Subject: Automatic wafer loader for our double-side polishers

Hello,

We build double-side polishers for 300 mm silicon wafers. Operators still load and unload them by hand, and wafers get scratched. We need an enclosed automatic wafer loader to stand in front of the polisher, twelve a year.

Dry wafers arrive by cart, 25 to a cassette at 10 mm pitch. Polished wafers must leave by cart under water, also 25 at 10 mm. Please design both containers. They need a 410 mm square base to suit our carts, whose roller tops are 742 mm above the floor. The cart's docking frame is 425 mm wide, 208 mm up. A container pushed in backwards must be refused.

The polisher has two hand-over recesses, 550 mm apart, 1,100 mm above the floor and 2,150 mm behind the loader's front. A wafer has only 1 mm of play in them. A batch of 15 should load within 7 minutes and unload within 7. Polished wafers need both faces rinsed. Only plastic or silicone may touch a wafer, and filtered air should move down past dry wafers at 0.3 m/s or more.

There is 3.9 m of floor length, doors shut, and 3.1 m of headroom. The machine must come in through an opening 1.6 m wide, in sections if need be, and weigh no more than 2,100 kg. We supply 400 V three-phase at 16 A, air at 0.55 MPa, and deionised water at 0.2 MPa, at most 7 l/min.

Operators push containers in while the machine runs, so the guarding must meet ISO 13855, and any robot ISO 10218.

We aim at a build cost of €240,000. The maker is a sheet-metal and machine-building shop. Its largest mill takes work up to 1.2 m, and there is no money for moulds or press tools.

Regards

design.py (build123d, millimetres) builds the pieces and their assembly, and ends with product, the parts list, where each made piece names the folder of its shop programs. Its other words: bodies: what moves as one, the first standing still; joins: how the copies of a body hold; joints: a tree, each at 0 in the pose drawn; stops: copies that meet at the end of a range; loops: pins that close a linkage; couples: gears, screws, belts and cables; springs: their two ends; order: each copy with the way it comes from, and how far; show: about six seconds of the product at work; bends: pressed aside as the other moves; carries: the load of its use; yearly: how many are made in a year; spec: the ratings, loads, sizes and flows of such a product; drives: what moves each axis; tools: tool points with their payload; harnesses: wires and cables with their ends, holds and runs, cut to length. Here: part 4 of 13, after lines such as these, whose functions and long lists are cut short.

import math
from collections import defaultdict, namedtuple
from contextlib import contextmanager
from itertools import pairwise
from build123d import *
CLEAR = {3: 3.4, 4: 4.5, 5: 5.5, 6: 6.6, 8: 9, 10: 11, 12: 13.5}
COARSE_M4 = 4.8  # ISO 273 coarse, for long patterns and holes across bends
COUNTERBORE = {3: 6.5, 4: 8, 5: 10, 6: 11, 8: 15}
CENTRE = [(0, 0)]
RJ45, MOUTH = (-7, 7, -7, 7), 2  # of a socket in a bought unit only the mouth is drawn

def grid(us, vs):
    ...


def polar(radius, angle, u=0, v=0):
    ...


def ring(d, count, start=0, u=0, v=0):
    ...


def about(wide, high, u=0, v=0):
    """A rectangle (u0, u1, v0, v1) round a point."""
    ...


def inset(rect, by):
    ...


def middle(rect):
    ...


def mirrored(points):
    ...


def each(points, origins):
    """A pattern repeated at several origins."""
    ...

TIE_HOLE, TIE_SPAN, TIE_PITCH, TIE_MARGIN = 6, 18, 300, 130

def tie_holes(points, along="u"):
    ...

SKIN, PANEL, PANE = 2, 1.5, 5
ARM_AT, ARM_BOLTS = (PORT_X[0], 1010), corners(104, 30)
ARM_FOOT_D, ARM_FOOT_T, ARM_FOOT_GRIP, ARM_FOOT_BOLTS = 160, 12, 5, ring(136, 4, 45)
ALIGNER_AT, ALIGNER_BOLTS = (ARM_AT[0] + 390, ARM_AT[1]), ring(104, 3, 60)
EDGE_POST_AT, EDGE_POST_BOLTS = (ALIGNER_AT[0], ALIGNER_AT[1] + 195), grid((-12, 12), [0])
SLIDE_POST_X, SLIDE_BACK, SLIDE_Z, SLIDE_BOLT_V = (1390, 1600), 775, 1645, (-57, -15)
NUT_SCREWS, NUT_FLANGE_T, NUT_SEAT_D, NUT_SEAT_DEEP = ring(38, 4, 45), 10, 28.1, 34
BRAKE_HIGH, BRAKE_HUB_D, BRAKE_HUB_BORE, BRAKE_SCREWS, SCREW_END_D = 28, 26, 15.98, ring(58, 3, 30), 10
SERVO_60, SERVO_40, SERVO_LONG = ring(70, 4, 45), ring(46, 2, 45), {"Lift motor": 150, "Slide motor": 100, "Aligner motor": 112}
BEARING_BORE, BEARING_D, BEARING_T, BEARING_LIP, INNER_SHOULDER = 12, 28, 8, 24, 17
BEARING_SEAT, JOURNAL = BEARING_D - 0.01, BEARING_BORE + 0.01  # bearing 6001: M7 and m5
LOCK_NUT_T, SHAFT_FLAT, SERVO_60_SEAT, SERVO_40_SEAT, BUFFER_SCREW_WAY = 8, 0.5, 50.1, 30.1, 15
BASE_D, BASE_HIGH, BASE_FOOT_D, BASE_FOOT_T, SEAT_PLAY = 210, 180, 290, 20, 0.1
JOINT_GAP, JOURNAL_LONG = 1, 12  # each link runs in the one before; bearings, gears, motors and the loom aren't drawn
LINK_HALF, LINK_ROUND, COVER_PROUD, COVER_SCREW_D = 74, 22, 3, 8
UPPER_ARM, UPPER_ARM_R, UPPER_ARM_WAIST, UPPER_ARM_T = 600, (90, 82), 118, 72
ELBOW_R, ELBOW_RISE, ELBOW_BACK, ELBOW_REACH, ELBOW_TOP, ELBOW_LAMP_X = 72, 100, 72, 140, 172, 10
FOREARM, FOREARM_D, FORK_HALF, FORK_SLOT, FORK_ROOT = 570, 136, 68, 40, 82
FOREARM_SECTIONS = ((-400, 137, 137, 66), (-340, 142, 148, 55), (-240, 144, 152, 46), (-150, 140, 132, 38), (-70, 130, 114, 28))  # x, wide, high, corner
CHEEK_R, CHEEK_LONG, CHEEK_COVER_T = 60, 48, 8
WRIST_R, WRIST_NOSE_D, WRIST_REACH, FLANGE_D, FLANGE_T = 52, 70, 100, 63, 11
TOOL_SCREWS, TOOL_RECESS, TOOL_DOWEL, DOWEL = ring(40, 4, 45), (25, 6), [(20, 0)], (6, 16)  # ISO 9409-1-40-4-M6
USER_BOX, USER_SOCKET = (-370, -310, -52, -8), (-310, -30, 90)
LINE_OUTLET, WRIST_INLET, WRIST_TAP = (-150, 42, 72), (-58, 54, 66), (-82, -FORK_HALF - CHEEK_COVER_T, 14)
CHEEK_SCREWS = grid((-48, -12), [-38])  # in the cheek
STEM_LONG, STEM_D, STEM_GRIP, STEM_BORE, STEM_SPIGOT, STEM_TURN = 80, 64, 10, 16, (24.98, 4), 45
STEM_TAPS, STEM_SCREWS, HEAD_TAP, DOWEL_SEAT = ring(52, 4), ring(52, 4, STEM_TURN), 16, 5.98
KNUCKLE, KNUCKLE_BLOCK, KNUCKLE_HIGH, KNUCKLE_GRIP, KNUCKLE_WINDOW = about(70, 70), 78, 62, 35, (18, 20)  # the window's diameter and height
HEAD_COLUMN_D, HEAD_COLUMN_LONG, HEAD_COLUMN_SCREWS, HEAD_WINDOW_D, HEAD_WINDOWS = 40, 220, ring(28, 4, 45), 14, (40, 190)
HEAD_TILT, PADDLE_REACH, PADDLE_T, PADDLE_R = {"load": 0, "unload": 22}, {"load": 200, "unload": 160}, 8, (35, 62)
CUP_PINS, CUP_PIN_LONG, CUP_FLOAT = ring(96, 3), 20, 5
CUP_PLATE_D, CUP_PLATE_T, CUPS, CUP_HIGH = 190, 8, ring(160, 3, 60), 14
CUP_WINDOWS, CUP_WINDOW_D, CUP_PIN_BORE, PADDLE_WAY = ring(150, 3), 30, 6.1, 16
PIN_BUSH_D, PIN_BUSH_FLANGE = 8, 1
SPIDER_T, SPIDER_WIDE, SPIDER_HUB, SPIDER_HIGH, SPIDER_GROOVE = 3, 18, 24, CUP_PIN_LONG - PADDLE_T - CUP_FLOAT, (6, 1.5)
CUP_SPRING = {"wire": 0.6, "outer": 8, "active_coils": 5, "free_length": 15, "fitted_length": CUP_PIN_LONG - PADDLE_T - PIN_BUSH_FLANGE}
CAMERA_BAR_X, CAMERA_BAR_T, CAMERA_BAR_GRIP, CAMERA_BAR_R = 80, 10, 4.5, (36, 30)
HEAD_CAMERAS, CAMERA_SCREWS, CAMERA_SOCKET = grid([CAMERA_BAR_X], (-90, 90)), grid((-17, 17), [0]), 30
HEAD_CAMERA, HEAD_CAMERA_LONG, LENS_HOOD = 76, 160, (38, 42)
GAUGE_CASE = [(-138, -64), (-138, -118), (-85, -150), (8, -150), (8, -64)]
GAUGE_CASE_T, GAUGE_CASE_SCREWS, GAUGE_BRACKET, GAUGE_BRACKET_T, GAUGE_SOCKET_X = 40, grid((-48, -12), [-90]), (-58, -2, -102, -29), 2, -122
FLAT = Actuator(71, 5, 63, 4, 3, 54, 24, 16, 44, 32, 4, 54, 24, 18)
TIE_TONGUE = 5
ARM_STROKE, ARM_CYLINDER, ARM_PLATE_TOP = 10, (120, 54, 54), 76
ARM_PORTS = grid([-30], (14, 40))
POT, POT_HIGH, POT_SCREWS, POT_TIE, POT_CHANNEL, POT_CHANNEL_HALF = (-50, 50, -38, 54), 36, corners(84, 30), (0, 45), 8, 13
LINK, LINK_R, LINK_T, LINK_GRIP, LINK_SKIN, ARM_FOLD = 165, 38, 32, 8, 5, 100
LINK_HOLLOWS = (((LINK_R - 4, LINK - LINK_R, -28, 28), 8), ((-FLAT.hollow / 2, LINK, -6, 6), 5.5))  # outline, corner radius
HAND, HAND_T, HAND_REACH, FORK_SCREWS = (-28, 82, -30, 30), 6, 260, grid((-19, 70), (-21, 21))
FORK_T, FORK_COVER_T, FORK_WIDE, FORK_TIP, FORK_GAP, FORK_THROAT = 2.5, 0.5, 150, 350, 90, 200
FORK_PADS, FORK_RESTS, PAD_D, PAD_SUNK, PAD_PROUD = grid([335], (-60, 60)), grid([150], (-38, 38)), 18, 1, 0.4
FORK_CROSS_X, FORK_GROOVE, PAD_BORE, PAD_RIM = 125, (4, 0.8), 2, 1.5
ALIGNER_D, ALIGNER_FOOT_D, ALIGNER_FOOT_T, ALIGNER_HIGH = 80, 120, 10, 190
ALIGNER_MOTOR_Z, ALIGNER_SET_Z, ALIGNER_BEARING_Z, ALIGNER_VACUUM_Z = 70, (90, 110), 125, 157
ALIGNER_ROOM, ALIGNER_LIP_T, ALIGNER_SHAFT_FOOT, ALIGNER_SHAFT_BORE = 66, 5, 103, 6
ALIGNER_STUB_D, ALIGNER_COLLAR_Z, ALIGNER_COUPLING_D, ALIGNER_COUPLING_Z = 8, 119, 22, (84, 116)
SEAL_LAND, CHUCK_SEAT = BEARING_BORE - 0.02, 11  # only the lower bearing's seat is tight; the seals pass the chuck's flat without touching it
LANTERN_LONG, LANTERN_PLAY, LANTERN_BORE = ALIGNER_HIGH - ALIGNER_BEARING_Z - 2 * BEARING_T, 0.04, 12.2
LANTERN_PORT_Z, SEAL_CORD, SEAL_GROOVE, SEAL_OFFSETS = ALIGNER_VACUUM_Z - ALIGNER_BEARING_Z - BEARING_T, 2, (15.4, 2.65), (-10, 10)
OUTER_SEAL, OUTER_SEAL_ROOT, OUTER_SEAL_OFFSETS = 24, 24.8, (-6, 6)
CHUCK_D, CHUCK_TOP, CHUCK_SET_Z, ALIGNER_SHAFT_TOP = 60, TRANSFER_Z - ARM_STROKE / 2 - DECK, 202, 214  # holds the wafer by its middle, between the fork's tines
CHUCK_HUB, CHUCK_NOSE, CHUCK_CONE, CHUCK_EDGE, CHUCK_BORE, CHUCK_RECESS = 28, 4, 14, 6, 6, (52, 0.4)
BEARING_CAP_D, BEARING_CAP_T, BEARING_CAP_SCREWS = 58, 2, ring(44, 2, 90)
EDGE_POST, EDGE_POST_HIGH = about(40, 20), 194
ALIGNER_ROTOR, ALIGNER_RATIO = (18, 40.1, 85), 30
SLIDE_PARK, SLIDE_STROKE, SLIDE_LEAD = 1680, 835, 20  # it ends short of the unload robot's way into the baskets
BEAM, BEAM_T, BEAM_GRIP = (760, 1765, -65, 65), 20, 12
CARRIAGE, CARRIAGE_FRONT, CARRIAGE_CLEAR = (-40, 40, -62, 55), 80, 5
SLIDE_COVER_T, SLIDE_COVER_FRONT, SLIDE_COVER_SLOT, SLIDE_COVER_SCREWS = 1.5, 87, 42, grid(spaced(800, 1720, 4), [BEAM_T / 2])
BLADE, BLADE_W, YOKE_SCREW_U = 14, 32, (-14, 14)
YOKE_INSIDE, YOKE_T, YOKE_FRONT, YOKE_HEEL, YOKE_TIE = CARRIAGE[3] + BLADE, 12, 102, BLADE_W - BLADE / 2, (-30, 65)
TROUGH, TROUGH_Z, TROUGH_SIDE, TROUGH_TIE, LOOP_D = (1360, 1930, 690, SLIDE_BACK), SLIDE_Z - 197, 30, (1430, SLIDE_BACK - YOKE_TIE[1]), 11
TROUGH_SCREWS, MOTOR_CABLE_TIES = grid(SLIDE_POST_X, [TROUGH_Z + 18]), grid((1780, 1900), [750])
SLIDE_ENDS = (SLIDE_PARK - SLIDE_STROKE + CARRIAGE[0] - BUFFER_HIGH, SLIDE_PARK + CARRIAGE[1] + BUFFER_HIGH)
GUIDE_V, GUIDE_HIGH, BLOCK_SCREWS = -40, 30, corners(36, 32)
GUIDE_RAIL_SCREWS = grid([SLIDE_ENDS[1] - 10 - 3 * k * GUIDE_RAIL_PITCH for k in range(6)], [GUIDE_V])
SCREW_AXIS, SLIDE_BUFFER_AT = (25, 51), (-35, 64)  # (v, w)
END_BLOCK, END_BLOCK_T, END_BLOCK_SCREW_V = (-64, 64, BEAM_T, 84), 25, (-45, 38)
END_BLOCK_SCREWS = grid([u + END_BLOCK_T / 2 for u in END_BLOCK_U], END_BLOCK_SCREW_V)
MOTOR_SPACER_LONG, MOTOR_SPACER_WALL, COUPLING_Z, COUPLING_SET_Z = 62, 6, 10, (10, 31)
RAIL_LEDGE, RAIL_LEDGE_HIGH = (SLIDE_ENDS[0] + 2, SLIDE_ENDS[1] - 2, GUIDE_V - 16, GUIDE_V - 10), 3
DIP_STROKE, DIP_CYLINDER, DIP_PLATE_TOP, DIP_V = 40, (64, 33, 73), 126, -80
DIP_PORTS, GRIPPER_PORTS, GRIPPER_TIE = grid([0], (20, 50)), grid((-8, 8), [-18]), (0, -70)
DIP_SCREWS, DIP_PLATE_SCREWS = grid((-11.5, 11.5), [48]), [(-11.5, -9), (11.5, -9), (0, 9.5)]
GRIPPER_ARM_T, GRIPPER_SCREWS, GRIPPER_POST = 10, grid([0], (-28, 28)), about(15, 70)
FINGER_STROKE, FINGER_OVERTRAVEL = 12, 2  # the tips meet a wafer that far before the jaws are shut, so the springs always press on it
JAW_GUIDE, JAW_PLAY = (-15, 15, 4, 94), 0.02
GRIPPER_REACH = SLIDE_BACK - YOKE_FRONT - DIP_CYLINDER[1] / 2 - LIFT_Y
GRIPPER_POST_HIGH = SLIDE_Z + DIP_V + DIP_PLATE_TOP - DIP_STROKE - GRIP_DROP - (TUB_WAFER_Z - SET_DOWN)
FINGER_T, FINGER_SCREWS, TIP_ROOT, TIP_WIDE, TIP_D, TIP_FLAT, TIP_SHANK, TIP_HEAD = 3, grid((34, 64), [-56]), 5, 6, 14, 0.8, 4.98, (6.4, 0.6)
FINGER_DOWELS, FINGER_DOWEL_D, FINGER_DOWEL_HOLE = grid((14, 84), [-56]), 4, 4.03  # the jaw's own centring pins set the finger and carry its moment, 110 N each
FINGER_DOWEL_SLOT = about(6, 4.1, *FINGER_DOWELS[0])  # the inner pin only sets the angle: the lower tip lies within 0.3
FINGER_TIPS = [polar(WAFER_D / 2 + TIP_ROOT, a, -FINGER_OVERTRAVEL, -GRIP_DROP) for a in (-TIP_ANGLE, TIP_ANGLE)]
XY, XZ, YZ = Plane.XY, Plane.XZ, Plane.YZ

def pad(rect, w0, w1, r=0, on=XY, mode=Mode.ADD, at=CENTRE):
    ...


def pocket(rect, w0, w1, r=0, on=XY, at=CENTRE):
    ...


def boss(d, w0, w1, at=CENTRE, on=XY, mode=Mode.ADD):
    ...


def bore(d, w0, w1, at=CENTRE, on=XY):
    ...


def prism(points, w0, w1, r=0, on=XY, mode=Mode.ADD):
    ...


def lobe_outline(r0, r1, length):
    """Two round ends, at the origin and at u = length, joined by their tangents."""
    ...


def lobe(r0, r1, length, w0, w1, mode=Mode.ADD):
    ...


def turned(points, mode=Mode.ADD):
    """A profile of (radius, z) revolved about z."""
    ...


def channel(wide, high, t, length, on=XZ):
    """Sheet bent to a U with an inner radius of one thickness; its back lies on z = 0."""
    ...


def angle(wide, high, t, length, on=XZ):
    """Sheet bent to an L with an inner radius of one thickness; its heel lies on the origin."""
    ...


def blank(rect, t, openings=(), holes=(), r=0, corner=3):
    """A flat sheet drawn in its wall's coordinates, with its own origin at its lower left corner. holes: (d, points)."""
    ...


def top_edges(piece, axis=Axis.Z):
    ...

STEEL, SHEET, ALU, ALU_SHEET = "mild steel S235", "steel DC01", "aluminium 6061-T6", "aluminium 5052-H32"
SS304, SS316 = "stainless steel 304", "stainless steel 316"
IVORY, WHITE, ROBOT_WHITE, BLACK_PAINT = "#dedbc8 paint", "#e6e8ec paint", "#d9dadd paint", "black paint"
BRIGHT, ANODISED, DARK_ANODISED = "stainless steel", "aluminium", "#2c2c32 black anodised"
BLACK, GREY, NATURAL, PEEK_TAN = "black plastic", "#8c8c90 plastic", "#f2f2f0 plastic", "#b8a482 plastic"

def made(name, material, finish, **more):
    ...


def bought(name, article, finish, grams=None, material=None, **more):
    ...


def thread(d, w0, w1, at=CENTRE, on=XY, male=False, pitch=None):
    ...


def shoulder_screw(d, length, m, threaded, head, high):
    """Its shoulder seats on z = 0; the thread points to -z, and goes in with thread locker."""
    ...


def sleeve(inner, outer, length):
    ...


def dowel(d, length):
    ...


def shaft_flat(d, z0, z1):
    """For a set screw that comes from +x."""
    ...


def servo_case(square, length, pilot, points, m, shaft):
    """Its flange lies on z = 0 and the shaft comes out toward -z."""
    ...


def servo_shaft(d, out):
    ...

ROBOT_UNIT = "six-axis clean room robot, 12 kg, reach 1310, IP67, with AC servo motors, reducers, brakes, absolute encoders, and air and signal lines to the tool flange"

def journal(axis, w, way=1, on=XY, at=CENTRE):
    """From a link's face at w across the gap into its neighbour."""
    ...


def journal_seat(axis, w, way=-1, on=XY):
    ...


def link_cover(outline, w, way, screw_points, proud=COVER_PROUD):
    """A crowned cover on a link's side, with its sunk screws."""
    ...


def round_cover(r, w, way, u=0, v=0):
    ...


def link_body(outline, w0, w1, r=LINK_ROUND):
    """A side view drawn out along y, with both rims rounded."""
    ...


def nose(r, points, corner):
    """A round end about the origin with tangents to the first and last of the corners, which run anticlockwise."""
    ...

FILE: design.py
@bought("Upper arm", ROBOT_UNIT, ROBOT_WHITE, 10000)
def make_upper_arm():
    (r0, r1), inner, flare = UPPER_ARM_R, -LINK_HALF - JOINT_GAP, 25
    with BuildSketch() as side:
        with BuildLine():
            low, high = polar(r0, flare), polar(r1, -flare, 0, UPPER_ARM)
            flank = Spline(low, *grid([UPPER_ARM_WAIST / 2], (0.35 * UPPER_ARM, 0.7 * UPPER_ARM)), high,
                           tangents=[polar(1, 90 + flare), (0, 1), (0, 1), polar(1, 90 - flare)])
            mirror(flank, YZ)
            ThreePointArc(low, (0, -r0), (-low[0], low[1]))
            ThreePointArc(high, (0, UPPER_ARM + r1), (-high[0], high[1]))
        make_face()
    with BuildPart() as arm:
        link_body(side.sketch, inner - UPPER_ARM_T, inner)
        for axis, r, v in (("shoulder", r0, 0), ("elbow", r1, UPPER_ARM)):
            round_cover(r - LINK_ROUND - 2, inner - UPPER_ARM_T, -1, 0, v)
            journal(axis, inner, 1, XZ, [(0, v)])
    return arm.part


@bought("Elbow housing", ROBOT_UNIT, ROBOT_WHITE, 10000)
def make_elbow_housing():
    def side(inward):
        front, top, back = ELBOW_REACH - 20 - inward, ELBOW_TOP - inward, inward - ELBOW_BACK
        return nose(ELBOW_R - inward, [(front, 20 + inward / 2), (front, top), (back, top)], 42 - inward)

    screw_points = [(0, 36 - ELBOW_R), *grid((38 - ELBOW_BACK, ELBOW_REACH - 58), (45, ELBOW_TOP - 40))]
    with BuildPart() as housing:
        link_body(side(0), -LINK_HALF, LINK_HALF)
        boss(FOREARM_D, 0, ELBOW_REACH, [(0, ELBOW_RISE)], YZ)
        link_cover(side(LINK_ROUND + 2), LINK_HALF, 1, screw_points)
        boss(22, ELBOW_TOP, ELBOW_TOP + 22, [(ELBOW_LAMP_X, 0)])  # the lamp that shows that the motors are on
        fillet(top_edges(housing), 8)
        journal_seat("elbow", -LINK_HALF, 1, XZ)
        journal_seat("wrist roll", ELBOW_REACH, on=Plane((0, 0, ELBOW_RISE), YZ.x_dir, YZ.z_dir))
    return housing.part


CHEEK_FACE = FORK_HALF + CHEEK_COVER_T


@bought("Forearm", ROBOT_UNIT, ROBOT_WHITE, 7000, threads=thread(4, CHEEK_FACE, CHEEK_FACE - 12, CHEEK_SCREWS, XZ))
def make_forearm():
    """Its origin is the wrist's centre, between the two cheeks of its fork."""
    root, neck, r = ELBOW_REACH + JOINT_GAP - FOREARM, FOREARM_SECTIONS[0][0], CHEEK_R - 4
    screw_points = [*(polar(r - 13, a) for a in (-60, 0, 60)), *(polar(r - 13, a, -CHEEK_LONG) for a in (115, 215))]
    with BuildPart() as arm:
        for x, wide, high, corner in FOREARM_SECTIONS:
            with BuildSketch(YZ.offset(x)):
                RectangleRounded(wide, high, corner)
        loft()
        boss(FOREARM_D, root, neck, on=YZ)
        link_body(Pos(-CHEEK_LONG, 0) * lobe_outline(CHEEK_R, CHEEK_R, CHEEK_LONG), -FORK_HALF, FORK_HALF, 3)
        for way in (-1, 1):
            link_cover(Pos(-CHEEK_LONG, 0) * lobe_outline(r, r, CHEEK_LONG), way * FORK_HALF, way, screw_points, CHEEK_COVER_T)
        pocket((-FORK_ROOT, 2 * CHEEK_R, -FORK_SLOT, FORK_SLOT), -FOREARM_D, FOREARM_D, 12)
        pad(USER_BOX, 0, USER_SOCKET[2] + 14, 8)
        bore(12, USER_SOCKET[0] - MOUTH, USER_SOCKET[0], [USER_SOCKET[1:]], YZ)
        for *at, top in (LINE_OUTLET, WRIST_INLET):
            boss(16, top - 20, top, [tuple(at)])
            bore(5, top - 8, top, [tuple(at)])
        bore(4, CHEEK_FACE - 12, CHEEK_FACE, [*CHEEK_SCREWS, WRIST_TAP[::2]], XZ)
        journal("wrist roll", root, -1, YZ)
        for way in (-1, 1):
            journal_seat("wrist bend", way * FORK_SLOT, way, XZ)
    return arm.part


@bought("Wrist housing", ROBOT_UNIT, ROBOT_WHITE, 1800)
def make_wrist_housing():
    half, end = FORK_SLOT - JOINT_GAP, WRIST_REACH - FLANGE_T - JOINT_GAP
    with BuildPart() as housing:
        boss(2 * WRIST_R, -half, half, on=XZ)
        boss(WRIST_NOSE_D, 0, end, on=YZ)
        fillet(top_edges(housing, Axis.X), 3)
        for way in (-1, 1):
            journal("wrist bend", way * half, way, XZ)
        journal_seat("flange", end, on=YZ)
    return housing.part


@bought("Tool flange", ROBOT_UNIT, BRIGHT, 200, threads=thread(6, 0, -FLANGE_T, TOOL_SCREWS))
def make_tool_flange():
    """Its face lies on z = 0; the air line and the camera leads come out in the middle of its recess."""
    r, deep = TOOL_RECESS[0] / 2, TOOL_RECESS[1]
    with BuildPart() as flange:
        boss(FLANGE_D, -FLANGE_T, 0)
        journal("flange", -FLANGE_T, -1)
        turned([(0, -deep), (r, -deep), (r, -0.5), (r + 0.5, 0), (0, 0)], Mode.SUBTRACT)
        bore(3, -deep - 8, 0)
        bore(6, -FLANGE_T, 0, TOOL_SCREWS)
        bore(DOWEL[0] + 0.05, -DOWEL[1] / 2 - 1, 0, TOOL_DOWEL)
    return flange.part

# ---- Suction heads
@made("Head stem", ALU, DARK_ANODISED)
def make_head_stem():
    (spigot, long), r = STEM_SPIGOT, STEM_D / 2
    with BuildPart() as stem:
        turned([(0, -long), (spigot / 2 - 0.5, -long), (spigot / 2, 0.5 - long), (spigot / 2, 0), (r, 0), (r, STEM_LONG), (0, STEM_LONG)])
        bore(STEM_BORE, -long, STEM_LONG)
        bore(CLEAR[6], 0, STEM_GRIP, TOOL_SCREWS)
        bore(COUNTERBORE[6], STEM_GRIP, STEM_LONG, TOOL_SCREWS)
        bore(DOWEL_SEAT, 0, DOWEL[1] / 2 + 4, TOOL_DOWEL)
        bore(5, STEM_LONG - HEAD_TAP, STEM_LONG, STEM_TAPS)
    return stem.part


@bought("Flange dowel", "ISO2338 6x16", BRIGHT)
def make_flange_dowel():
    return dowel(*DOWEL)


KNUCKLE_FOOT = Plane(Pos(0, 0, KNUCKLE_HIGH) * Rot(0, HEAD_TILT["unload"], 0))


def knuckle_block():
    with BuildPart() as block:
        pad(KNUCKLE, 0, KNUCKLE_BLOCK, 10)
        bore(STEM_BORE, 0, KNUCKLE_BLOCK)
        bore(CLEAR[5], 0, KNUCKLE_BLOCK, STEM_SCREWS)
        bore(COUNTERBORE[5], KNUCKLE_GRIP, KNUCKLE_BLOCK, STEM_SCREWS)
    return block.part


@made("Head knuckle", ALU, DARK_ANODISED)
def make_head_knuckle():
    """Its slanted foot sets the wet paddle level under a stem that leans back."""
    with BuildPart() as knuckle:
        add(knuckle_block())
        split(bisect_by=KNUCKLE_FOOT, keep=Keep.BOTTOM)
        bore(KNUCKLE_WINDOW[0], *KNUCKLE[:2], [(0, KNUCKLE_WINDOW[1])], YZ)
        bore(5, -HEAD_TAP, 0, STEM_TAPS, KNUCKLE_FOOT)
    return knuckle.part


@made("Head column", ALU, DARK_ANODISED)
def make_head_column():
    with BuildPart() as column:
        boss(HEAD_COLUMN_D, 0, HEAD_COLUMN_LONG)
        bore(STEM_BORE, 0, HEAD_COLUMN_LONG)
        bore(HEAD_WINDOW_D, 0, HEAD_COLUMN_D, grid([0], HEAD_WINDOWS), YZ)
        for start in (0, HEAD_COLUMN_LONG - HEAD_TAP):
            bore(5, start, start + HEAD_TAP, HEAD_COLUMN_SCREWS)
    return column.part


def head_paddle(reach, screw_points):
    with BuildPart() as paddle:
        lobe(*PADDLE_R, reach, 0, PADDLE_T)
        bore(CLEAR[5], 0, PADDLE_T, screw_points)
        bore(PIN_BUSH_D, 0, PADDLE_T, each(CUP_PINS, [(reach, 0)]))
        bore(PADDLE_WAY, 0, PADDLE_T, [(reach, 0)])
    return paddle.part


@made("Head paddle", ALU, DARK_ANODISED)
def make_head_paddle():
    return head_paddle(PADDLE_REACH["load"], HEAD_COLUMN_SCREWS)


@made("Wet head paddle", ALU, DARK_ANODISED)
def make_wet_head_paddle():
    return head_paddle(PADDLE_REACH["unload"], STEM_TAPS)


@made("Cup plate", ALU, DARK_ANODISED)
def make_cup_plate():
    with BuildPart() as plate:
        boss(CUP_PLATE_D, 0, CUP_PLATE_T)
        bore(5, 0, CUP_PLATE_T, CUP_PINS + CUPS)
        bore(CUP_WINDOW_D, 0, CUP_PLATE_T, CUP_WINDOWS)
    return plate.part


def star(wide, root, w0, w1, mode=Mode.ADD):
    """An arm from the middle to each cup, the first along x; root is the radius between the arms."""
    reach = math.hypot(*CUPS[0])
    with BuildSketch(XY.offset(w0)) as outline:
        with PolarLocations(reach / 2, len(CUPS)):
            SlotCenterToCenter(reach, wide)
        fillet(outline.vertices().filter_by(lambda v: math.hypot(v.X, v.Y) < wide), root)
    extrude(outline.sketch, w1 - w0, mode=mode)


@made("Vacuum spider", ALU, DARK_ANODISED)
def make_vacuum_spider():
    """Bonded on the back of the cup plate, its grooves lead from the port in its hub to the three cups."""
    with BuildPart() as spider:
        star(SPIDER_WIDE, 20, 0, SPIDER_T)
        boss(SPIDER_HUB, SPIDER_T, SPIDER_HIGH)
        star(SPIDER_GROOVE[0], 3, 0, SPIDER_GROOVE[1], Mode.SUBTRACT)
        bore(5, 0, SPIDER_HIGH)
    return spider.part


@bought("Cup plate pin", "shoulder screw ISO 7379 6 x 20, M5", BRIGHT, 8, SS304, threads=thread(5, 0, -8, male=True))
def make_cup_plate_pin():
    return shoulder_screw(6, CUP_PIN_LONG, 5, 8, 10, 4.5)


@bought("Cup plate bush", "dry-running clean room flanged bush 6 x 8 x 9", PEEK_TAN, 0.4, "PEEK")
def make_cup_plate_bush():
    with BuildPart() as bush:
        boss(PIN_BUSH_D + 0.04, 0, PADDLE_T)
        boss(12, PADDLE_T, PADDLE_T + PIN_BUSH_FLANGE)
        bore(CUP_PIN_BORE, 0, PADDLE_T + PIN_BUSH_FLANGE)
    return bush.part


@made("Cup plate spring", SS304, BRIGHT)
def make_cup_plate_spring():
    return sleeve(CUP_SPRING["outer"] - 2 * CUP_SPRING["wire"], CUP_SPRING["outer"], CUP_SPRING["fitted_length"])


@bought("Suction cup", "silicone suction cup 40 with fitting M5", "#d8dce0 plastic", 10, threads=thread(5, 0, -6, male=True))
def make_suction_cup():
    with BuildPart() as cup:
        turned([(1, -6), (2.5, -6), (2.5, 0), (7, 0), (7, 7), (20, CUP_HIGH - 1), (20, CUP_HIGH), (18, CUP_HIGH), (5, 9), (1, 9)])
    return cup.part


@made("Head camera bar", ALU, DARK_ANODISED)
def make_head_camera_bar():
    """A vee, with an arm to each camera."""
    (hub, end), (u, v) = CAMERA_BAR_R, HEAD_CAMERAS[1]
    with BuildPart() as bar:
        with BuildSketch() as outline:
            for side in (-1, 1):
                add(lobe_outline(hub, end, math.hypot(u, v)), rotation=side * math.degrees(math.atan2(v, u)))
            fillet(outline.vertices().filter_by(lambda corner: abs(corner.Y) < 0.01 and corner.X > 0), 20)
        extrude(outline.sketch, CAMERA_BAR_T, dir=XY.z_dir)
        bore(HEAD_WINDOW_D, 0, CAMERA_BAR_T)
        bore(CLEAR[5], 0, CAMERA_BAR_T, STEM_SCREWS + HEAD_COLUMN_SCREWS + each(CAMERA_SCREWS, HEAD_CAMERAS))
        bore(COUNTERBORE[5], 0, CAMERA_BAR_T - CAMERA_BAR_GRIP, HEAD_COLUMN_SCREWS + each(CAMERA_SCREWS, HEAD_CAMERAS))
    return bar.part


@bought("Head camera", "industrial camera with telecentric lens and coaxial light in a sealed housing, 24 V 3 W", BLACK_PAINT, 650, threads=thread(5, 0, 14, CAMERA_SCREWS))
def make_head_camera():
    half, (hood, long) = HEAD_CAMERA / 2, LENS_HOOD
    with BuildPart() as camera:
        pad(about(HEAD_CAMERA, HEAD_CAMERA), 0, HEAD_CAMERA_LONG / 2, 16)
        turned([(0, 0), (half - 2, 0), (half - 2, HEAD_CAMERA_LONG - 22), (half, HEAD_CAMERA_LONG - 22), (half, HEAD_CAMERA_LONG - 6), (half - 6, HEAD_CAMERA_LONG),
                (hood / 2, HEAD_CAMERA_LONG), (hood / 2, HEAD_CAMERA_LONG + long), (0, HEAD_CAMERA_LONG + long)])
        bore(hood - 6, HEAD_CAMERA_LONG + long - 5, HEAD_CAMERA_LONG + long)
        bore(5, 0, 14, CAMERA_SCREWS)
        pocket(RJ45, half - MOUTH, half, on=XZ, at=[(0, HEAD_WINDOWS[0])])
    return camera.part


@made("Vacuum sensor bracket", SS304, BRIGHT)
def make_vacuum_sensor_bracket():
    with BuildPart() as bracket:
        blank(GAUGE_BRACKET, GAUGE_BRACKET_T, holes=[(CLEAR[4], CHEEK_SCREWS + GAUGE_CASE_SCREWS)], r=6)
    return bracket.part


@bought("Vacuum sensor", "two-channel digital vacuum sensor in a sealed case 24 V 2 W", "#34343c plastic", 280, threads=thread(4, 0, 10, GAUGE_CASE_SCREWS))
def make_vacuum_sensor():
    lamps = grid([-72], (-80, -110))
    with BuildPart() as case:
        prism(GAUGE_CASE, 0, GAUGE_CASE_T, 8)
        fillet(top_edges(case), 3)
        pocket(about(84, 22), GAUGE_CASE_T - 1, GAUGE_CASE_T, 3, at=lamps)
        boss(9, GAUGE_CASE_T - 1, GAUGE_CASE_T + 1, lamps)
        bore(4, 0, 10, GAUGE_CASE_SCREWS)
        for d, u in ((12, GAUGE_SOCKET_X), (4, WRIST_TAP[0])):
            bore(d, -GAUGE_CASE[0][1], MOUTH - GAUGE_CASE[0][1], [(u, GAUGE_CASE_T / 2)], XZ)
    return case.part


@bought("Camera", "industrial camera with lens 24 V 3 W", BLACK_PAINT, 140, threads=thread(4, 0, 12, CAMERA_SCREWS))
def make_camera():
    with BuildPart() as camera:
        pad(about(44, 29), 0, 58, 3)
        boss(24, -30, 0)
        bore(18, -30, -28)
        bore(4, 0, 12, CAMERA_SCREWS)
        pocket(RJ45, 14.5 - MOUTH, 14.5, on=XZ, at=[(0, CAMERA_SOCKET)])
    return camera.part


# ---- Cassette arm
FLAT_UNIT = "flat hollow-shaft servo actuator 30 W with strain wave reducer size 11 100:1, cross roller bearing and absolute encoder"


def case_screws(unit):
    return ring(unit.circle, unit.count, 180 / unit.count)


def output_screws(unit):
    return ring(unit.out_circle, unit.count, 180 / unit.count)


def output_threads(unit):
    return thread(unit.out_m, unit.high, unit.flange_t + 1, output_screws(unit))


def motor_socket(unit):
    return 0, (unit.motor + unit.hollow) / 4


def actuator_case(unit):
    """The loom passes its hollow shaft and is tied to a tongue at the back."""
    with BuildPart() as case:
        boss(unit.body, -unit.deep, unit.high - 3)
        boss(unit.flange, 0, unit.flange_t)
        boss(unit.motor, -unit.long, 0)
        bore(unit.hollow, -unit.long, unit.high)
        pad(about(4, 1.5, 0, -TIE_TONGUE), -unit.long, 12 - unit.long)
        pad((-2, 2, -unit.hollow / 2, -TIE_TONGUE), 9 - unit.long, 12 - unit.long)
        pocket(about(16, 7), -unit.long, MOUTH - unit.long, at=[motor_socket(unit)])
        bore(unit.out + 0.1, unit.flange_t, unit.high)
        bore(CLEAR[unit.m], 0, unit.flange_t, case_screws(unit))
    return case.part


def actuator_output(unit):
    with BuildPart() as output:
        boss(unit.out, unit.flange_t + 0.1, unit.high)
        bore(unit.out_m, unit.flange_t + 1, unit.high, output_screws(unit))
        bore(unit.hollow, unit.flange_t, unit.high)
    return output.part


def guided_body(size, gauge, rod, ports, side, tapped=(), through=()):
    """Its air ports lie in the face that is turned away from the plane side."""
    face = size[side is XZ] / 2
    with BuildPart() as body:
        pad(about(*size[:2]), 0, size[2], 3)
        bore(rod + 0.06, 4, size[2], grid((-gauge / 2, 0, gauge / 2), [0]))
        bore(4, -face, 3 - face, ports, side)
        if tapped:
            bore(6, 0, 15, tapped)
        if through:
            bore(CLEAR[5], -size[1], size[1], through, XZ)
    return body.part


def guided_slide(size, gauge, rod, stroke, top, t, tapped):
    with BuildPart() as slide:
        pad(inset(about(*size[:2]), 2), top - t, top, 3)
        boss(rod, 4 + stroke, top - t, grid((-gauge / 2, 0, gauge / 2), [0]))
        bore(5, top - t, top, tapped)
    return slide.part


ARM_LIFT_UNIT = "guided air cylinder bore 40 stroke 10 with reed switches and pilot check valve"


@bought("Arm lift cylinder", ARM_LIFT_UNIT, ANODISED, 1100, threads=thread(6, 0, 15, ARM_BOLTS))
def make_arm_lift_cylinder():
    return guided_body(ARM_CYLINDER, 78, 16, ARM_PORTS, XZ, tapped=ARM_BOLTS)


@bought("Arm lift slide", ARM_LIFT_UNIT, BRIGHT, 650, threads=thread(5, ARM_PLATE_TOP, ARM_PLATE_TOP - 10, POT_SCREWS))
def make_arm_lift_slide():
    return guided_slide(ARM_CYLINDER, 78, 16, ARM_STROKE, ARM_PLATE_TOP, 10, POT_SCREWS)


@made("Arm foot", ALU, ANODISED)
def make_arm_foot():
    """The arm is screwed on it on the bench; it is set in its pad and screwed down from above."""
    with BuildPart() as foot:
        boss(ARM_FOOT_D, 0, ARM_FOOT_T)
        bore(CLEAR[6], 0, ARM_FOOT_T, ARM_BOLTS + ARM_FOOT_BOLTS)
        bore(COUNTERBORE[6], 0, ARM_FOOT_T - ARM_FOOT_GRIP, ARM_BOLTS)
    return foot.part


@bought("Cassette arm actuator", FLAT_UNIT, BLACK_PAINT, 340)
def make_cassette_arm_actuator():
    return actuator_case(FLAT)


@bought("Cassette arm output", FLAT_UNIT, BRIGHT, 80, threads=output_threads(FLAT))
def make_cassette_arm_output():
    return actuator_output(FLAT)


def flat_seat(top, at=CENTRE):
    bore(FLAT.body + SEAT_PLAY, 0, top, at)
    bore(FLAT.m, top - 10, top, each(case_screws(FLAT), at))


@made("Arm shoulder block", ALU, ANODISED)
def make_arm_shoulder_block():
    with BuildPart() as block:
        pad(POT, 0, POT_HIGH, 10)
        flat_seat(POT_HIGH)
        bore(CLEAR[5], 0, POT_HIGH, POT_SCREWS)
        bore(COUNTERBORE[5], 11, POT_HIGH, POT_SCREWS)
        pocket((-POT_CHANNEL_HALF, POT_CHANNEL_HALF, 0, POT[3]), 0, POT_CHANNEL)
        bore(TIE_HOLE, 0, POT_HIGH, tie_holes([POT_TIE], "v"))
    return block.part


@made("Arm link", ALU, ANODISED)
def make_arm_link():
    with BuildPart() as link:
        lobe(LINK_R, LINK_R, LINK, 0, LINK_T)
        flat_seat(LINK_T, [(LINK, 0)])
        for hollow, r in LINK_HOLLOWS:
            pocket(hollow, 0, LINK_T - LINK_SKIN, r)
        bore(CLEAR[FLAT.out_m], 0, LINK_T, output_screws(FLAT))
        bore(COUNTERBORE[FLAT.out_m], LINK_GRIP, LINK_T, output_screws(FLAT))
    return link.part


@made("Arm hand", ALU, ANODISED)
def make_arm_hand():
    with BuildPart() as hand:
        pad(HAND, 0, HAND_T, 12)
        bore(CLEAR[FLAT.out_m], 0, HAND_T, output_screws(FLAT))
        bore(4, 0, HAND_T, FORK_SCREWS)
        bore(5, 0, HAND_T)
    return hand.part


def fork_outline(t):
    half, root = FORK_WIDE / 2, HAND[3]
    prism([(HAND[0], -root), (HAND[1], -root), (115, -half), (FORK_TIP, -half), (FORK_TIP, half), (115, half), (HAND[1], root), (HAND[0], root)], 0, t, 8)
    pocket((FORK_THROAT, FORK_TIP + FORK_GAP, -FORK_GAP / 2, FORK_GAP / 2), 0, t, 40)
    bore(CLEAR[4], 0, t, FORK_SCREWS)
    bore(COUNTERBORE[FLAT.out_m], 0, t, output_screws(FLAT))


@made("Fork blade", ALU, DARK_ANODISED)
def make_fork_blade():
    (wide, deep), (tip, side) = FORK_GROOVE, FORK_PADS[1]
    with BuildPart() as blade:
        fork_outline(FORK_T)
        for run in ((0, FORK_CROSS_X, 0, 0), (FORK_CROSS_X, FORK_CROSS_X, -side, side), (FORK_CROSS_X, tip, side, side), (FORK_CROSS_X, tip, -side, -side)):
            pocket(inset(run, -wide / 2), 0, deep, 1.6)
        bore(PAD_D + 0.1, FORK_T - PAD_SUNK, FORK_T, FORK_PADS + FORK_RESTS)
        bore(PAD_BORE, 0, FORK_T, FORK_PADS)
    return blade.part


@made("Fork cover", ALU_SHEET, DARK_ANODISED)
def make_fork_cover():
    with BuildPart() as cover:
        fork_outline(FORK_COVER_T)
        bore(3, 0, FORK_COVER_T)
    return cover.part


@made("Fork vacuum pad", "PEEK", PEEK_TAN)
def make_fork_vacuum_pad():  # bonded, without a ball socket
    r, top = PAD_D / 2, PAD_SUNK + PAD_PROUD
    with BuildPart() as piece:
        turned([(PAD_BORE / 2, 0), (r, 0), (r, top), (r - PAD_RIM, top), (r - PAD_RIM - 1, PAD_SUNK), (PAD_BORE / 2, PAD_SUNK)])
    return piece.part


@made("Fork rest", "PEEK", PEEK_TAN)
def make_fork_rest():
    with BuildPart() as rest:
        boss(PAD_D, 0, PAD_SUNK + PAD_PROUD)
    return rest.part


# ---- Aligner
@made("Aligner housing", ALU, ANODISED)
def make_aligner_housing():
    r, seat, lip, pilot, room = ALIGNER_D / 2, BEARING_SEAT / 2, BEARING_LIP / 2, SERVO_40_SEAT / 2, ALIGNER_ROOM / 2
    with BuildPart() as housing:
        turned([(room, 0), (ALIGNER_FOOT_D / 2, 0), (ALIGNER_FOOT_D / 2, ALIGNER_FOOT_T), (r, ALIGNER_FOOT_T), (r, ALIGNER_HIGH - 2), (r - 2, ALIGNER_HIGH),
                (seat + 0.5, ALIGNER_HIGH), (seat, ALIGNER_HIGH - 0.5), (seat, ALIGNER_BEARING_Z), (lip, ALIGNER_BEARING_Z), (lip, ALIGNER_BEARING_Z - ALIGNER_LIP_T),
                (pilot, ALIGNER_BEARING_Z - ALIGNER_LIP_T), (pilot, ALIGNER_MOTOR_Z), (room, ALIGNER_MOTOR_Z)])
        bore(CLEAR[5], 0, ALIGNER_FOOT_T, ALIGNER_BOLTS)
        bore(4, ALIGNER_MOTOR_Z, ALIGNER_MOTOR_Z + 12, mirrored(SERVO_40))
        bore(4, ALIGNER_HIGH - 15, ALIGNER_HIGH, BEARING_CAP_SCREWS)
        bore(8, 0, r, grid([0], ALIGNER_SET_Z), YZ)
        bore(5, 0, r, [(0, ALIGNER_VACUUM_Z)], YZ)
    return housing.part


@made("Aligner bearing cap", SS304, BRIGHT)
def make_aligner_bearing_cap():
    """It keeps the outer rings and the lantern down on the housing's shoulder."""
    with BuildPart() as cap:
        boss(BEARING_CAP_D, 0, BEARING_CAP_T)
        bore(BEARING_LIP, 0, BEARING_CAP_T)
        bore(CLEAR[4], 0, BEARING_CAP_T, BEARING_CAP_SCREWS)
    return cap.part


@made("Aligner lantern", ALU, ANODISED)
def make_aligner_lantern():
    """It spaces the bearings' outer rings, and passes the vacuum to the turning shaft between two O-rings. Two more seal it in the housing, so it draws out."""
    root, wide = SEAL_GROOVE
    with BuildPart() as lantern:
        boss(BEARING_D - LANTERN_PLAY, 0, LANTERN_LONG)
        bore(LANTERN_BORE, 0, LANTERN_LONG)
        for start in (0, LANTERN_LONG - 1):
            bore(BEARING_LIP, start, start + 1)
        for z in (0, *SEAL_OFFSETS):
            bore(root, LANTERN_PORT_Z + z - wide / 2, LANTERN_PORT_Z + z + wide / 2)
        for z in (0, *OUTER_SEAL_OFFSETS):
            low, high = LANTERN_PORT_Z + z - wide / 2, LANTERN_PORT_Z + z + wide / 2
            turned([(OUTER_SEAL_ROOT / 2, low), (BEARING_D, low), (BEARING_D, high), (OUTER_SEAL_ROOT / 2, high)], Mode.SUBTRACT)
        bore(2.5, 0, BEARING_D, [(0, LANTERN_PORT_Z)], YZ)
    return lantern.part


@bought("Aligner O-ring", "ORING 12x2", "black rubber", material="rubber FKM")
def make_aligner_o_ring():
    with BuildPart() as seal:
        Torus((BEARING_BORE + SEAL_CORD) / 2, SEAL_CORD / 2)
    return seal.part


@bought("Lantern O-ring", "ORING 24x2", "black rubber", material="rubber FKM")
def make_lantern_o_ring():
    with BuildPart() as seal:
        Torus((OUTER_SEAL + SEAL_CORD) / 2, SEAL_CORD / 2)
    return seal.part


@made("Aligner shaft", SS304, BRIGHT)
def make_aligner_shaft():
    r, land, nose_r, hub, stub = (d / 2 for d in (JOURNAL, SEAL_LAND, CHUCK_SEAT, INNER_SHOULDER, ALIGNER_STUB_D))
    seat, top = ALIGNER_BEARING_Z, ALIGNER_SHAFT_TOP
    with BuildPart() as shaft:
        turned([(0, ALIGNER_SHAFT_FOOT), (stub, ALIGNER_SHAFT_FOOT), (stub, ALIGNER_COLLAR_Z), (hub, ALIGNER_COLLAR_Z), (hub, seat), (r - 0.3, seat), (r - 0.3, seat + 1.1),
                (r, seat + 1.1), (r, seat + BEARING_T), (land, seat + BEARING_T), (land, ALIGNER_HIGH - 2), (nose_r, ALIGNER_HIGH), (nose_r, top - 0.5), (nose_r - 0.5, top), (0, top)])
        bore(ALIGNER_SHAFT_BORE, ALIGNER_VACUUM_Z - 1.5, top)
        bore(2.5, 0, hub, [(0, ALIGNER_VACUUM_Z)], YZ)
        for d, z in ((CHUCK_SEAT, CHUCK_SET_Z), (ALIGNER_STUB_D, ALIGNER_SET_Z[1])):
            shaft_flat(d, z - 3, z + 3)
    return shaft.part


@bought("Aligner coupling", "bellows coupling 22 x 32, bores 8", ANODISED, 22, ALU, threads=thread(4, ALIGNER_COUPLING_D / 2, 4, grid([0], ALIGNER_SET_Z), YZ))
def make_aligner_coupling():
    with BuildPart() as coupling:
        boss(ALIGNER_COUPLING_D, *ALIGNER_COUPLING_Z)
        bore(ALIGNER_STUB_D + 0.02, *ALIGNER_COUPLING_Z)
        bore(4, 0, ALIGNER_COUPLING_D, grid([0], ALIGNER_SET_Z), YZ)
    return coupling.part


@made("Aligner chuck", "PEEK", PEEK_TAN)
def make_aligner_chuck():
    r, hub, nose_r = CHUCK_D / 2, CHUCK_HUB / 2, INNER_SHOULDER / 2
    with BuildPart() as chuck:
        turned([(0, ALIGNER_HIGH), (nose_r, ALIGNER_HIGH), (nose_r, ALIGNER_HIGH + CHUCK_NOSE), (hub, ALIGNER_HIGH + CHUCK_NOSE), (hub, CHUCK_TOP - CHUCK_CONE),
                (r, CHUCK_TOP - CHUCK_EDGE), (r, CHUCK_TOP), (0, CHUCK_TOP)])
        bore(CHUCK_RECESS[0], CHUCK_TOP - CHUCK_RECESS[1], CHUCK_TOP)
        bore(CHUCK_BORE, ALIGNER_HIGH, CHUCK_TOP)
        bore(CHUCK_SEAT + 0.02, ALIGNER_HIGH, ALIGNER_SHAFT_TOP + 1)
        bore(4, 0, hub, [(0, CHUCK_SET_Z)], YZ)
    return chuck.part


ALIGNER_SERVO = "AC servo motor 100 W 0.32 N m with strain wave reducer size 11 30:1 and absolute encoder"  # a wafer acts as 0.3 times the rotor's inertia


@bought("Aligner motor", ALIGNER_SERVO, BLACK_PAINT, 640)
def make_aligner_motor():
    d, start, end = ALIGNER_ROTOR
    with BuildPart() as case:
        add(servo_case(40, SERVO_LONG["Aligner motor"], 30, SERVO_40, 4, 8))
        bore(d + 0.1, start - 0.1, end + 0.1)
    return case.part


@bought("Aligner motor rotor", ALIGNER_SERVO, BRIGHT, 80)
def make_aligner_motor_rotor():
    """It turns the shaft through the reducer."""
    with BuildPart() as rotor:
        boss(*ALIGNER_ROTOR)
    return rotor.part


@bought("Aligner motor shaft", ALIGNER_SERVO, BRIGHT, 25)
def make_aligner_motor_shaft():
    return servo_shaft(8, 25)


@made("Edge sensor post", ALU, ANODISED)
def make_edge_sensor_post():
    with BuildPart() as post:
        pad(EDGE_POST, 0, EDGE_POST_HIGH)
        for start in (0, EDGE_POST_HIGH - 18):
            bore(5, start, start + 18, EDGE_POST_BOLTS)
    return post.part


@bought("Edge sensor", "through-beam line sensor with lamp, field 28 mm, 24 V 3 W", BLACK_PAINT, 260)
def make_edge_sensor():
    with BuildPart() as sensor:
        prism([(10, 0), (10, 70), (-65, 70), (-65, 52), (-14, 52), (-14, 18), (-65, 18), (-65, 0)], -20, 20, 2, YZ)
        bore(CLEAR[5], 0, 70, EDGE_POST_BOLTS)
        bore(COUNTERBORE[5], 10, 70, EDGE_POST_BOLTS)
    return sensor.part


# ---- Wet slide
@made("Slide beam", ALU, ANODISED)
def make_slide_beam():
    """The guide rail is set against its ledge."""
    bolts, face = grid(SLIDE_POST_X, SLIDE_BOLT_V), Plane((-BEAM[0], -BEAM[2], 0))
    with BuildPart() as beam:
        blank(BEAM, BEAM_T, holes=[(5, GUIDE_RAIL_SCREWS), (CLEAR[6], bolts + END_BLOCK_SCREWS)])
        pad(RAIL_LEDGE, BEAM_T, BEAM_T + RAIL_LEDGE_HIGH, on=face)
        bore(COUNTERBORE[6], BEAM_GRIP, BEAM_T + RAIL_LEDGE_HIGH, bolts, face)
        bore(4, -12, 0, each(SLIDE_COVER_SCREWS, [(-BEAM[0], 0)]), XZ)
    return beam.part


@bought("Slide rail", "profile rail guide size 20, stainless", BRIGHT, 2050)
def make_slide_rail():
    holes = each(GUIDE_RAIL_SCREWS, [(-SLIDE_PARK, -GUIDE_V)])
    with BuildPart() as rail:
        pad((SLIDE_ENDS[0] + 2 - SLIDE_PARK, SLIDE_ENDS[1] - 2 - SLIDE_PARK, -10, 10), 0, 17.5)
        pocket(about(6, 4, 0, 10), -SLIDE_PARK, SLIDE_PARK, on=YZ, at=grid((-10, 10), [0]))
        bore(CLEAR[5], 0, 17.5, holes)
        bore(COUNTERBORE[5], 9, 17.5, holes)
    return rail.part


@bought("Slide rail block", "profile rail guide size 20, stainless", BRIGHT, 300, threads=thread(5, GUIDE_HIGH, GUIDE_HIGH - 9, BLOCK_SCREWS))
def make_slide_rail_block():
    with BuildPart() as block:
        pad(about(77, 44), 4.6, GUIDE_HIGH)
        pocket(about(77, 20.1), 0, 17.55)
        pad(about(3.2, 3.9, 0, 10), -38.5, 38.5, on=YZ, at=grid((-8.7, 8.7), [0]))
        bore(5, GUIDE_HIGH - 9, GUIDE_HIGH, BLOCK_SCREWS)
    return block.part


@made("Slide carriage", ALU, ANODISED)
def make_slide_carriage():
    back, holes = BEAM_T + GUIDE_HIGH, each(BLOCK_SCREWS, [(0, GUIDE_V)])
    with BuildPart() as carriage:
        pad(CARRIAGE, back, CARRIAGE_FRONT)
        pad((*CARRIAGE[:2], -4, CARRIAGE[3]), BEAM_T + CARRIAGE_CLEAR, back)
        bore(NUT_SEAT_D, *CARRIAGE[:2], [SCREW_AXIS], YZ)
        bore(5, CARRIAGE[1] - 20, CARRIAGE[1], each(NUT_SCREWS, [SCREW_AXIS]), YZ)
        bore(CLEAR[5], back, CARRIAGE_FRONT, holes)
        bore(COUNTERBORE[5], back + 13, CARRIAGE_FRONT, holes)
        bore(5, -CARRIAGE[3], 24 - CARRIAGE[3], grid(YOKE_SCREW_U, [BLADE_W]), XZ)
    return carriage.part


@made("Carriage blade", ALU, ANODISED)
def make_carriage_blade():
    with BuildPart() as blade:
        pad((*CARRIAGE[:2], -BLADE / 2, BLADE / 2), 0, BLADE)
        bore(CLEAR[5], 0, BLADE, grid(YOKE_SCREW_U, [0]))
    return blade.part


@made("Carriage yoke", ALU, ANODISED)
def make_carriage_yoke():
    outside = YOKE_INSIDE + YOKE_T
    with BuildPart() as yoke:
        pad((*CARRIAGE[:2], -outside, outside), YOKE_HEEL, YOKE_FRONT)
        pocket((*CARRIAGE[:2], -YOKE_INSIDE, YOKE_INSIDE), YOKE_HEEL, YOKE_FRONT - YOKE_T)
        bore(5, YOKE_FRONT - YOKE_T, YOKE_FRONT, each(DIP_SCREWS, [(0, DIP_V)]))
        bore(CLEAR[5], -outside, -YOKE_INSIDE, grid(YOKE_SCREW_U, [BLADE_W]), XZ)
        bore(TIE_HOLE, YOKE_INSIDE, outside, tie_holes([YOKE_TIE]), XZ)
    return yoke.part


@made("Slide cover", SS304, BRIGHT)
def make_slide_cover():
    """It keeps grease and wear off the wafers, and mist off screw and rail. Its front lies on z = 0, its floor toward +y."""
    long, half = BEAM[1] - BEAM[0], BEAM[3] + SLIDE_COVER_T
    with BuildPart() as cover:
        channel(2 * half, SLIDE_COVER_FRONT - 2, SLIDE_COVER_T, long, YZ)
        pocket((-long, long, -half, 0), SLIDE_COVER_FRONT - SLIDE_COVER_SLOT, SLIDE_COVER_FRONT)
        bore(COARSE_M4, -half, 0, [(u - middle(BEAM)[0], SLIDE_COVER_FRONT - w) for u, w in SLIDE_COVER_SCREWS], XZ)
    return cover.part


@made("Hose trough", SS304, BRIGHT)
def make_hose_trough():
    """Its heel lies against the slide's posts."""
    x = middle(TROUGH)[0]
    with BuildPart() as trough:
        angle(TROUGH[3] - TROUGH[2], TROUGH_SIDE, SKIN, TROUGH[1] - TROUGH[0], YZ)
        bore(TIE_HOLE, 0, SKIN, tie_holes([(x - u, SLIDE_BACK - v) for u, v in (TROUGH_TIE, *MOTOR_CABLE_TIES)]))
        bore(CLEAR[6], -SKIN, 0, [(x - u, z - TROUGH_Z) for u, z in TROUGH_SCREWS], XZ)
    return trough.part


@made("Slide end block", ALU, ANODISED)
def make_slide_end_block():
    with BuildPart() as block:
        pad(END_BLOCK, 0, END_BLOCK_T)
        bore(BEARING_LIP, 0, END_BLOCK_T, [SCREW_AXIS])
        bore(BEARING_SEAT, END_BLOCK_T - 2 * BEARING_T, END_BLOCK_T, [SCREW_AXIS])
        bore(5, 0, END_BLOCK_T, each(SERVO_60, [SCREW_AXIS]))
        bore(6, 0, END_BLOCK_T, [SLIDE_BUFFER_AT])
        bore(6, -BEAM_T - 15, -BEAM_T, grid(END_BLOCK_SCREW_V, [END_BLOCK_T / 2]), XZ)
    return block.part


@bought("Slide screw", "ball screw 16 x 20", BRIGHT, 1500, threads=thread(BEARING_BORE, END_BLOCK_T - 1, END_BLOCK_T + COUPLING_Z, male=True, pitch=1))
def make_slide_screw():
    """The driven end is located by a pair of bearings and a lock nut; at the far end a single bearing steadies it."""
    long, hub = SLIDE_ENDS[1] - SLIDE_ENDS[0], END_BLOCK_T + COUPLING_Z
    with BuildPart() as screw:
        boss(16, -long - BEARING_T, END_BLOCK_T - 2 * BEARING_T)
        boss(JOURNAL, -long - 2 * BEARING_T - 2, END_BLOCK_T - 1)
        boss(BEARING_BORE, 0, hub)
        boss(SCREW_END_D, hub, hub + 20)
        shaft_flat(SCREW_END_D, hub + 3, hub + 20)
    return screw.part


@made("Slide motor spacer", ALU, ANODISED)
def make_slide_motor_spacer():
    """Its end wall clamps the outer rings of the screw's bearings."""
    with BuildPart() as spacer:
        pad(about(60, 60), 0, MOTOR_SPACER_LONG)
        bore(BEARING_LIP, 0, MOTOR_SPACER_WALL)
        bore(SERVO_60_SEAT, MOTOR_SPACER_WALL, MOTOR_SPACER_LONG)
        bore(CLEAR[5], 0, MOTOR_SPACER_LONG, SERVO_60)
        bore(12, 0, 30, grid([0], [COUPLING_Z + z for z in COUPLING_SET_Z]), YZ)
    return spacer.part


@bought("Slide coupling", "shaft coupling 30 x 40, bores 10 and 14", ANODISED, 60, ALU, threads=thread(4, 15, 5, grid([0], COUPLING_SET_Z), YZ))
def make_slide_coupling():
    with BuildPart() as coupling:
        turned([(5.01, 0), (15, 0), (15, 40), (7.01, 40), (7.01, 21), (5.01, 21)])
        bore(4, 0, 15, grid([0], COUPLING_SET_Z), YZ)
    return coupling.part


SLIDE_SERVO = "AC servo motor 200 W 0.64 N m with absolute encoder"

DIP_UNIT = "guided air cylinder bore 16 stroke 40 with reed switches and pilot check valve"
GRIPPER_UNIT = "long-stroke parallel gripper with air cylinder bore 20, spring closed, 12 mm a jaw, synchronised, in sealed T-slot guides 90 long for 20 N m, with reed switches"


@bought("Slide motor", SLIDE_SERVO, BLACK_PAINT, 860)
def make_slide_motor():
    return servo_case(60, SERVO_LONG["Slide motor"], 50, SERVO_60, 5, 14)


@bought("Slide motor shaft", SLIDE_SERVO, BRIGHT, 85)
def make_slide_motor_shaft():
    return servo_shaft(14, 30)


@bought("Dip cylinder", DIP_UNIT, ANODISED, 320)
def make_dip_cylinder():
    return guided_body(DIP_CYLINDER, 46, 10, DIP_PORTS, YZ, through=DIP_SCREWS)


@bought("Dip slide", DIP_UNIT, BRIGHT, 210, threads=thread(5, DIP_PLATE_TOP, DIP_PLATE_TOP - 8, DIP_PLATE_SCREWS))
def make_dip_slide():
    return guided_slide(DIP_CYLINDER, 46, 10, DIP_STROKE, DIP_PLATE_TOP, 8, DIP_PLATE_SCREWS)


@made("Gripper arm", ALU, ANODISED)
def make_gripper_arm():
    with BuildPart() as arm:
        prism([(-32, 14), (-32, -20), (-18, -GRIPPER_REACH - 40), (18, -GRIPPER_REACH - 40), (32, -20), (32, 14)], 0, GRIPPER_ARM_T, 4)
        bore(CLEAR[5], 0, GRIPPER_ARM_T, DIP_PLATE_SCREWS + each(GRIPPER_SCREWS, [(0, -GRIPPER_REACH)]))
        bore(TIE_HOLE, 0, GRIPPER_ARM_T, tie_holes([GRIPPER_TIE], "v"))
    return arm.part


@made("Gripper post", ALU, ANODISED)
def make_gripper_post():
    """It brings the gripper down to the tub's rim, which keeps the fingers short."""
    with BuildPart() as post:
        pad(GRIPPER_POST, 0, GRIPPER_POST_HIGH)
        bore(CLEAR[5], 0, GRIPPER_POST_HIGH, GRIPPER_SCREWS)
    return post.part


@bought("Edge gripper", GRIPPER_UNIT, ANODISED, 720, threads=thread(5, 0, -10, GRIPPER_SCREWS))
def make_edge_gripper():
    long = 2 * (JAW_GUIDE[3] + FINGER_STROKE + 3)
    with BuildPart() as body:
        pad(about(36, 90), -28, 0, 2)
        pad(about(44, long), -45, -28, 2)
        pocket(about(2 * (JAW_GUIDE[1] + JAW_PLAY), long), -41 - JAW_PLAY, JAW_PLAY - 34)
        pocket(about(TIP_WIDE + 1, long), -45, -41)
        bore(5, -10, 0, GRIPPER_SCREWS)
        bore(4, -45, -39, GRIPPER_PORTS, XZ)
    return body.part


@bought("Gripper jaw", GRIPPER_UNIT, BRIGHT, 140, threads=thread(4, -TIP_WIDE / 2, TIP_WIDE / 2, FINGER_SCREWS, YZ))
def make_gripper_jaw():
    with BuildPart() as jaw:
        pad(JAW_GUIDE, -41, -34)
        pad((-TIP_WIDE / 2, TIP_WIDE / 2, *JAW_GUIDE[2:]), -65, -41)
        bore(4, -TIP_WIDE, TIP_WIDE, FINGER_SCREWS, YZ)
        boss(FINGER_DOWEL_D, -TIP_WIDE / 2 - FINGER_T, 0, FINGER_DOWELS, YZ)
    return jaw.part


@made("Gripper finger", SS316, BRIGHT)
def make_gripper_finger():
    (u, foot), top, (heel, toe) = FINGER_TIPS[0], FINGER_SCREWS[0][1] + 9, JAW_GUIDE[2:]
    with BuildPart() as finger:
        prism([(heel, top), (heel, top - 24), (toe - 20, top - 24), (u - 8, top - 115), (u - 8, foot - 9), (u + 12, foot - 9), (u + 16, top - 105), (toe, top)], 0, FINGER_T, 4)
        bore(CLEAR[4], 0, FINGER_T, FINGER_SCREWS)
        bore(FINGER_DOWEL_HOLE, 0, FINGER_T, FINGER_DOWELS[1:])
        pocket(FINGER_DOWEL_SLOT, 0, FINGER_T, 2)
        bore(5, 0, FINGER_T, FINGER_TIPS)
    return finger.part
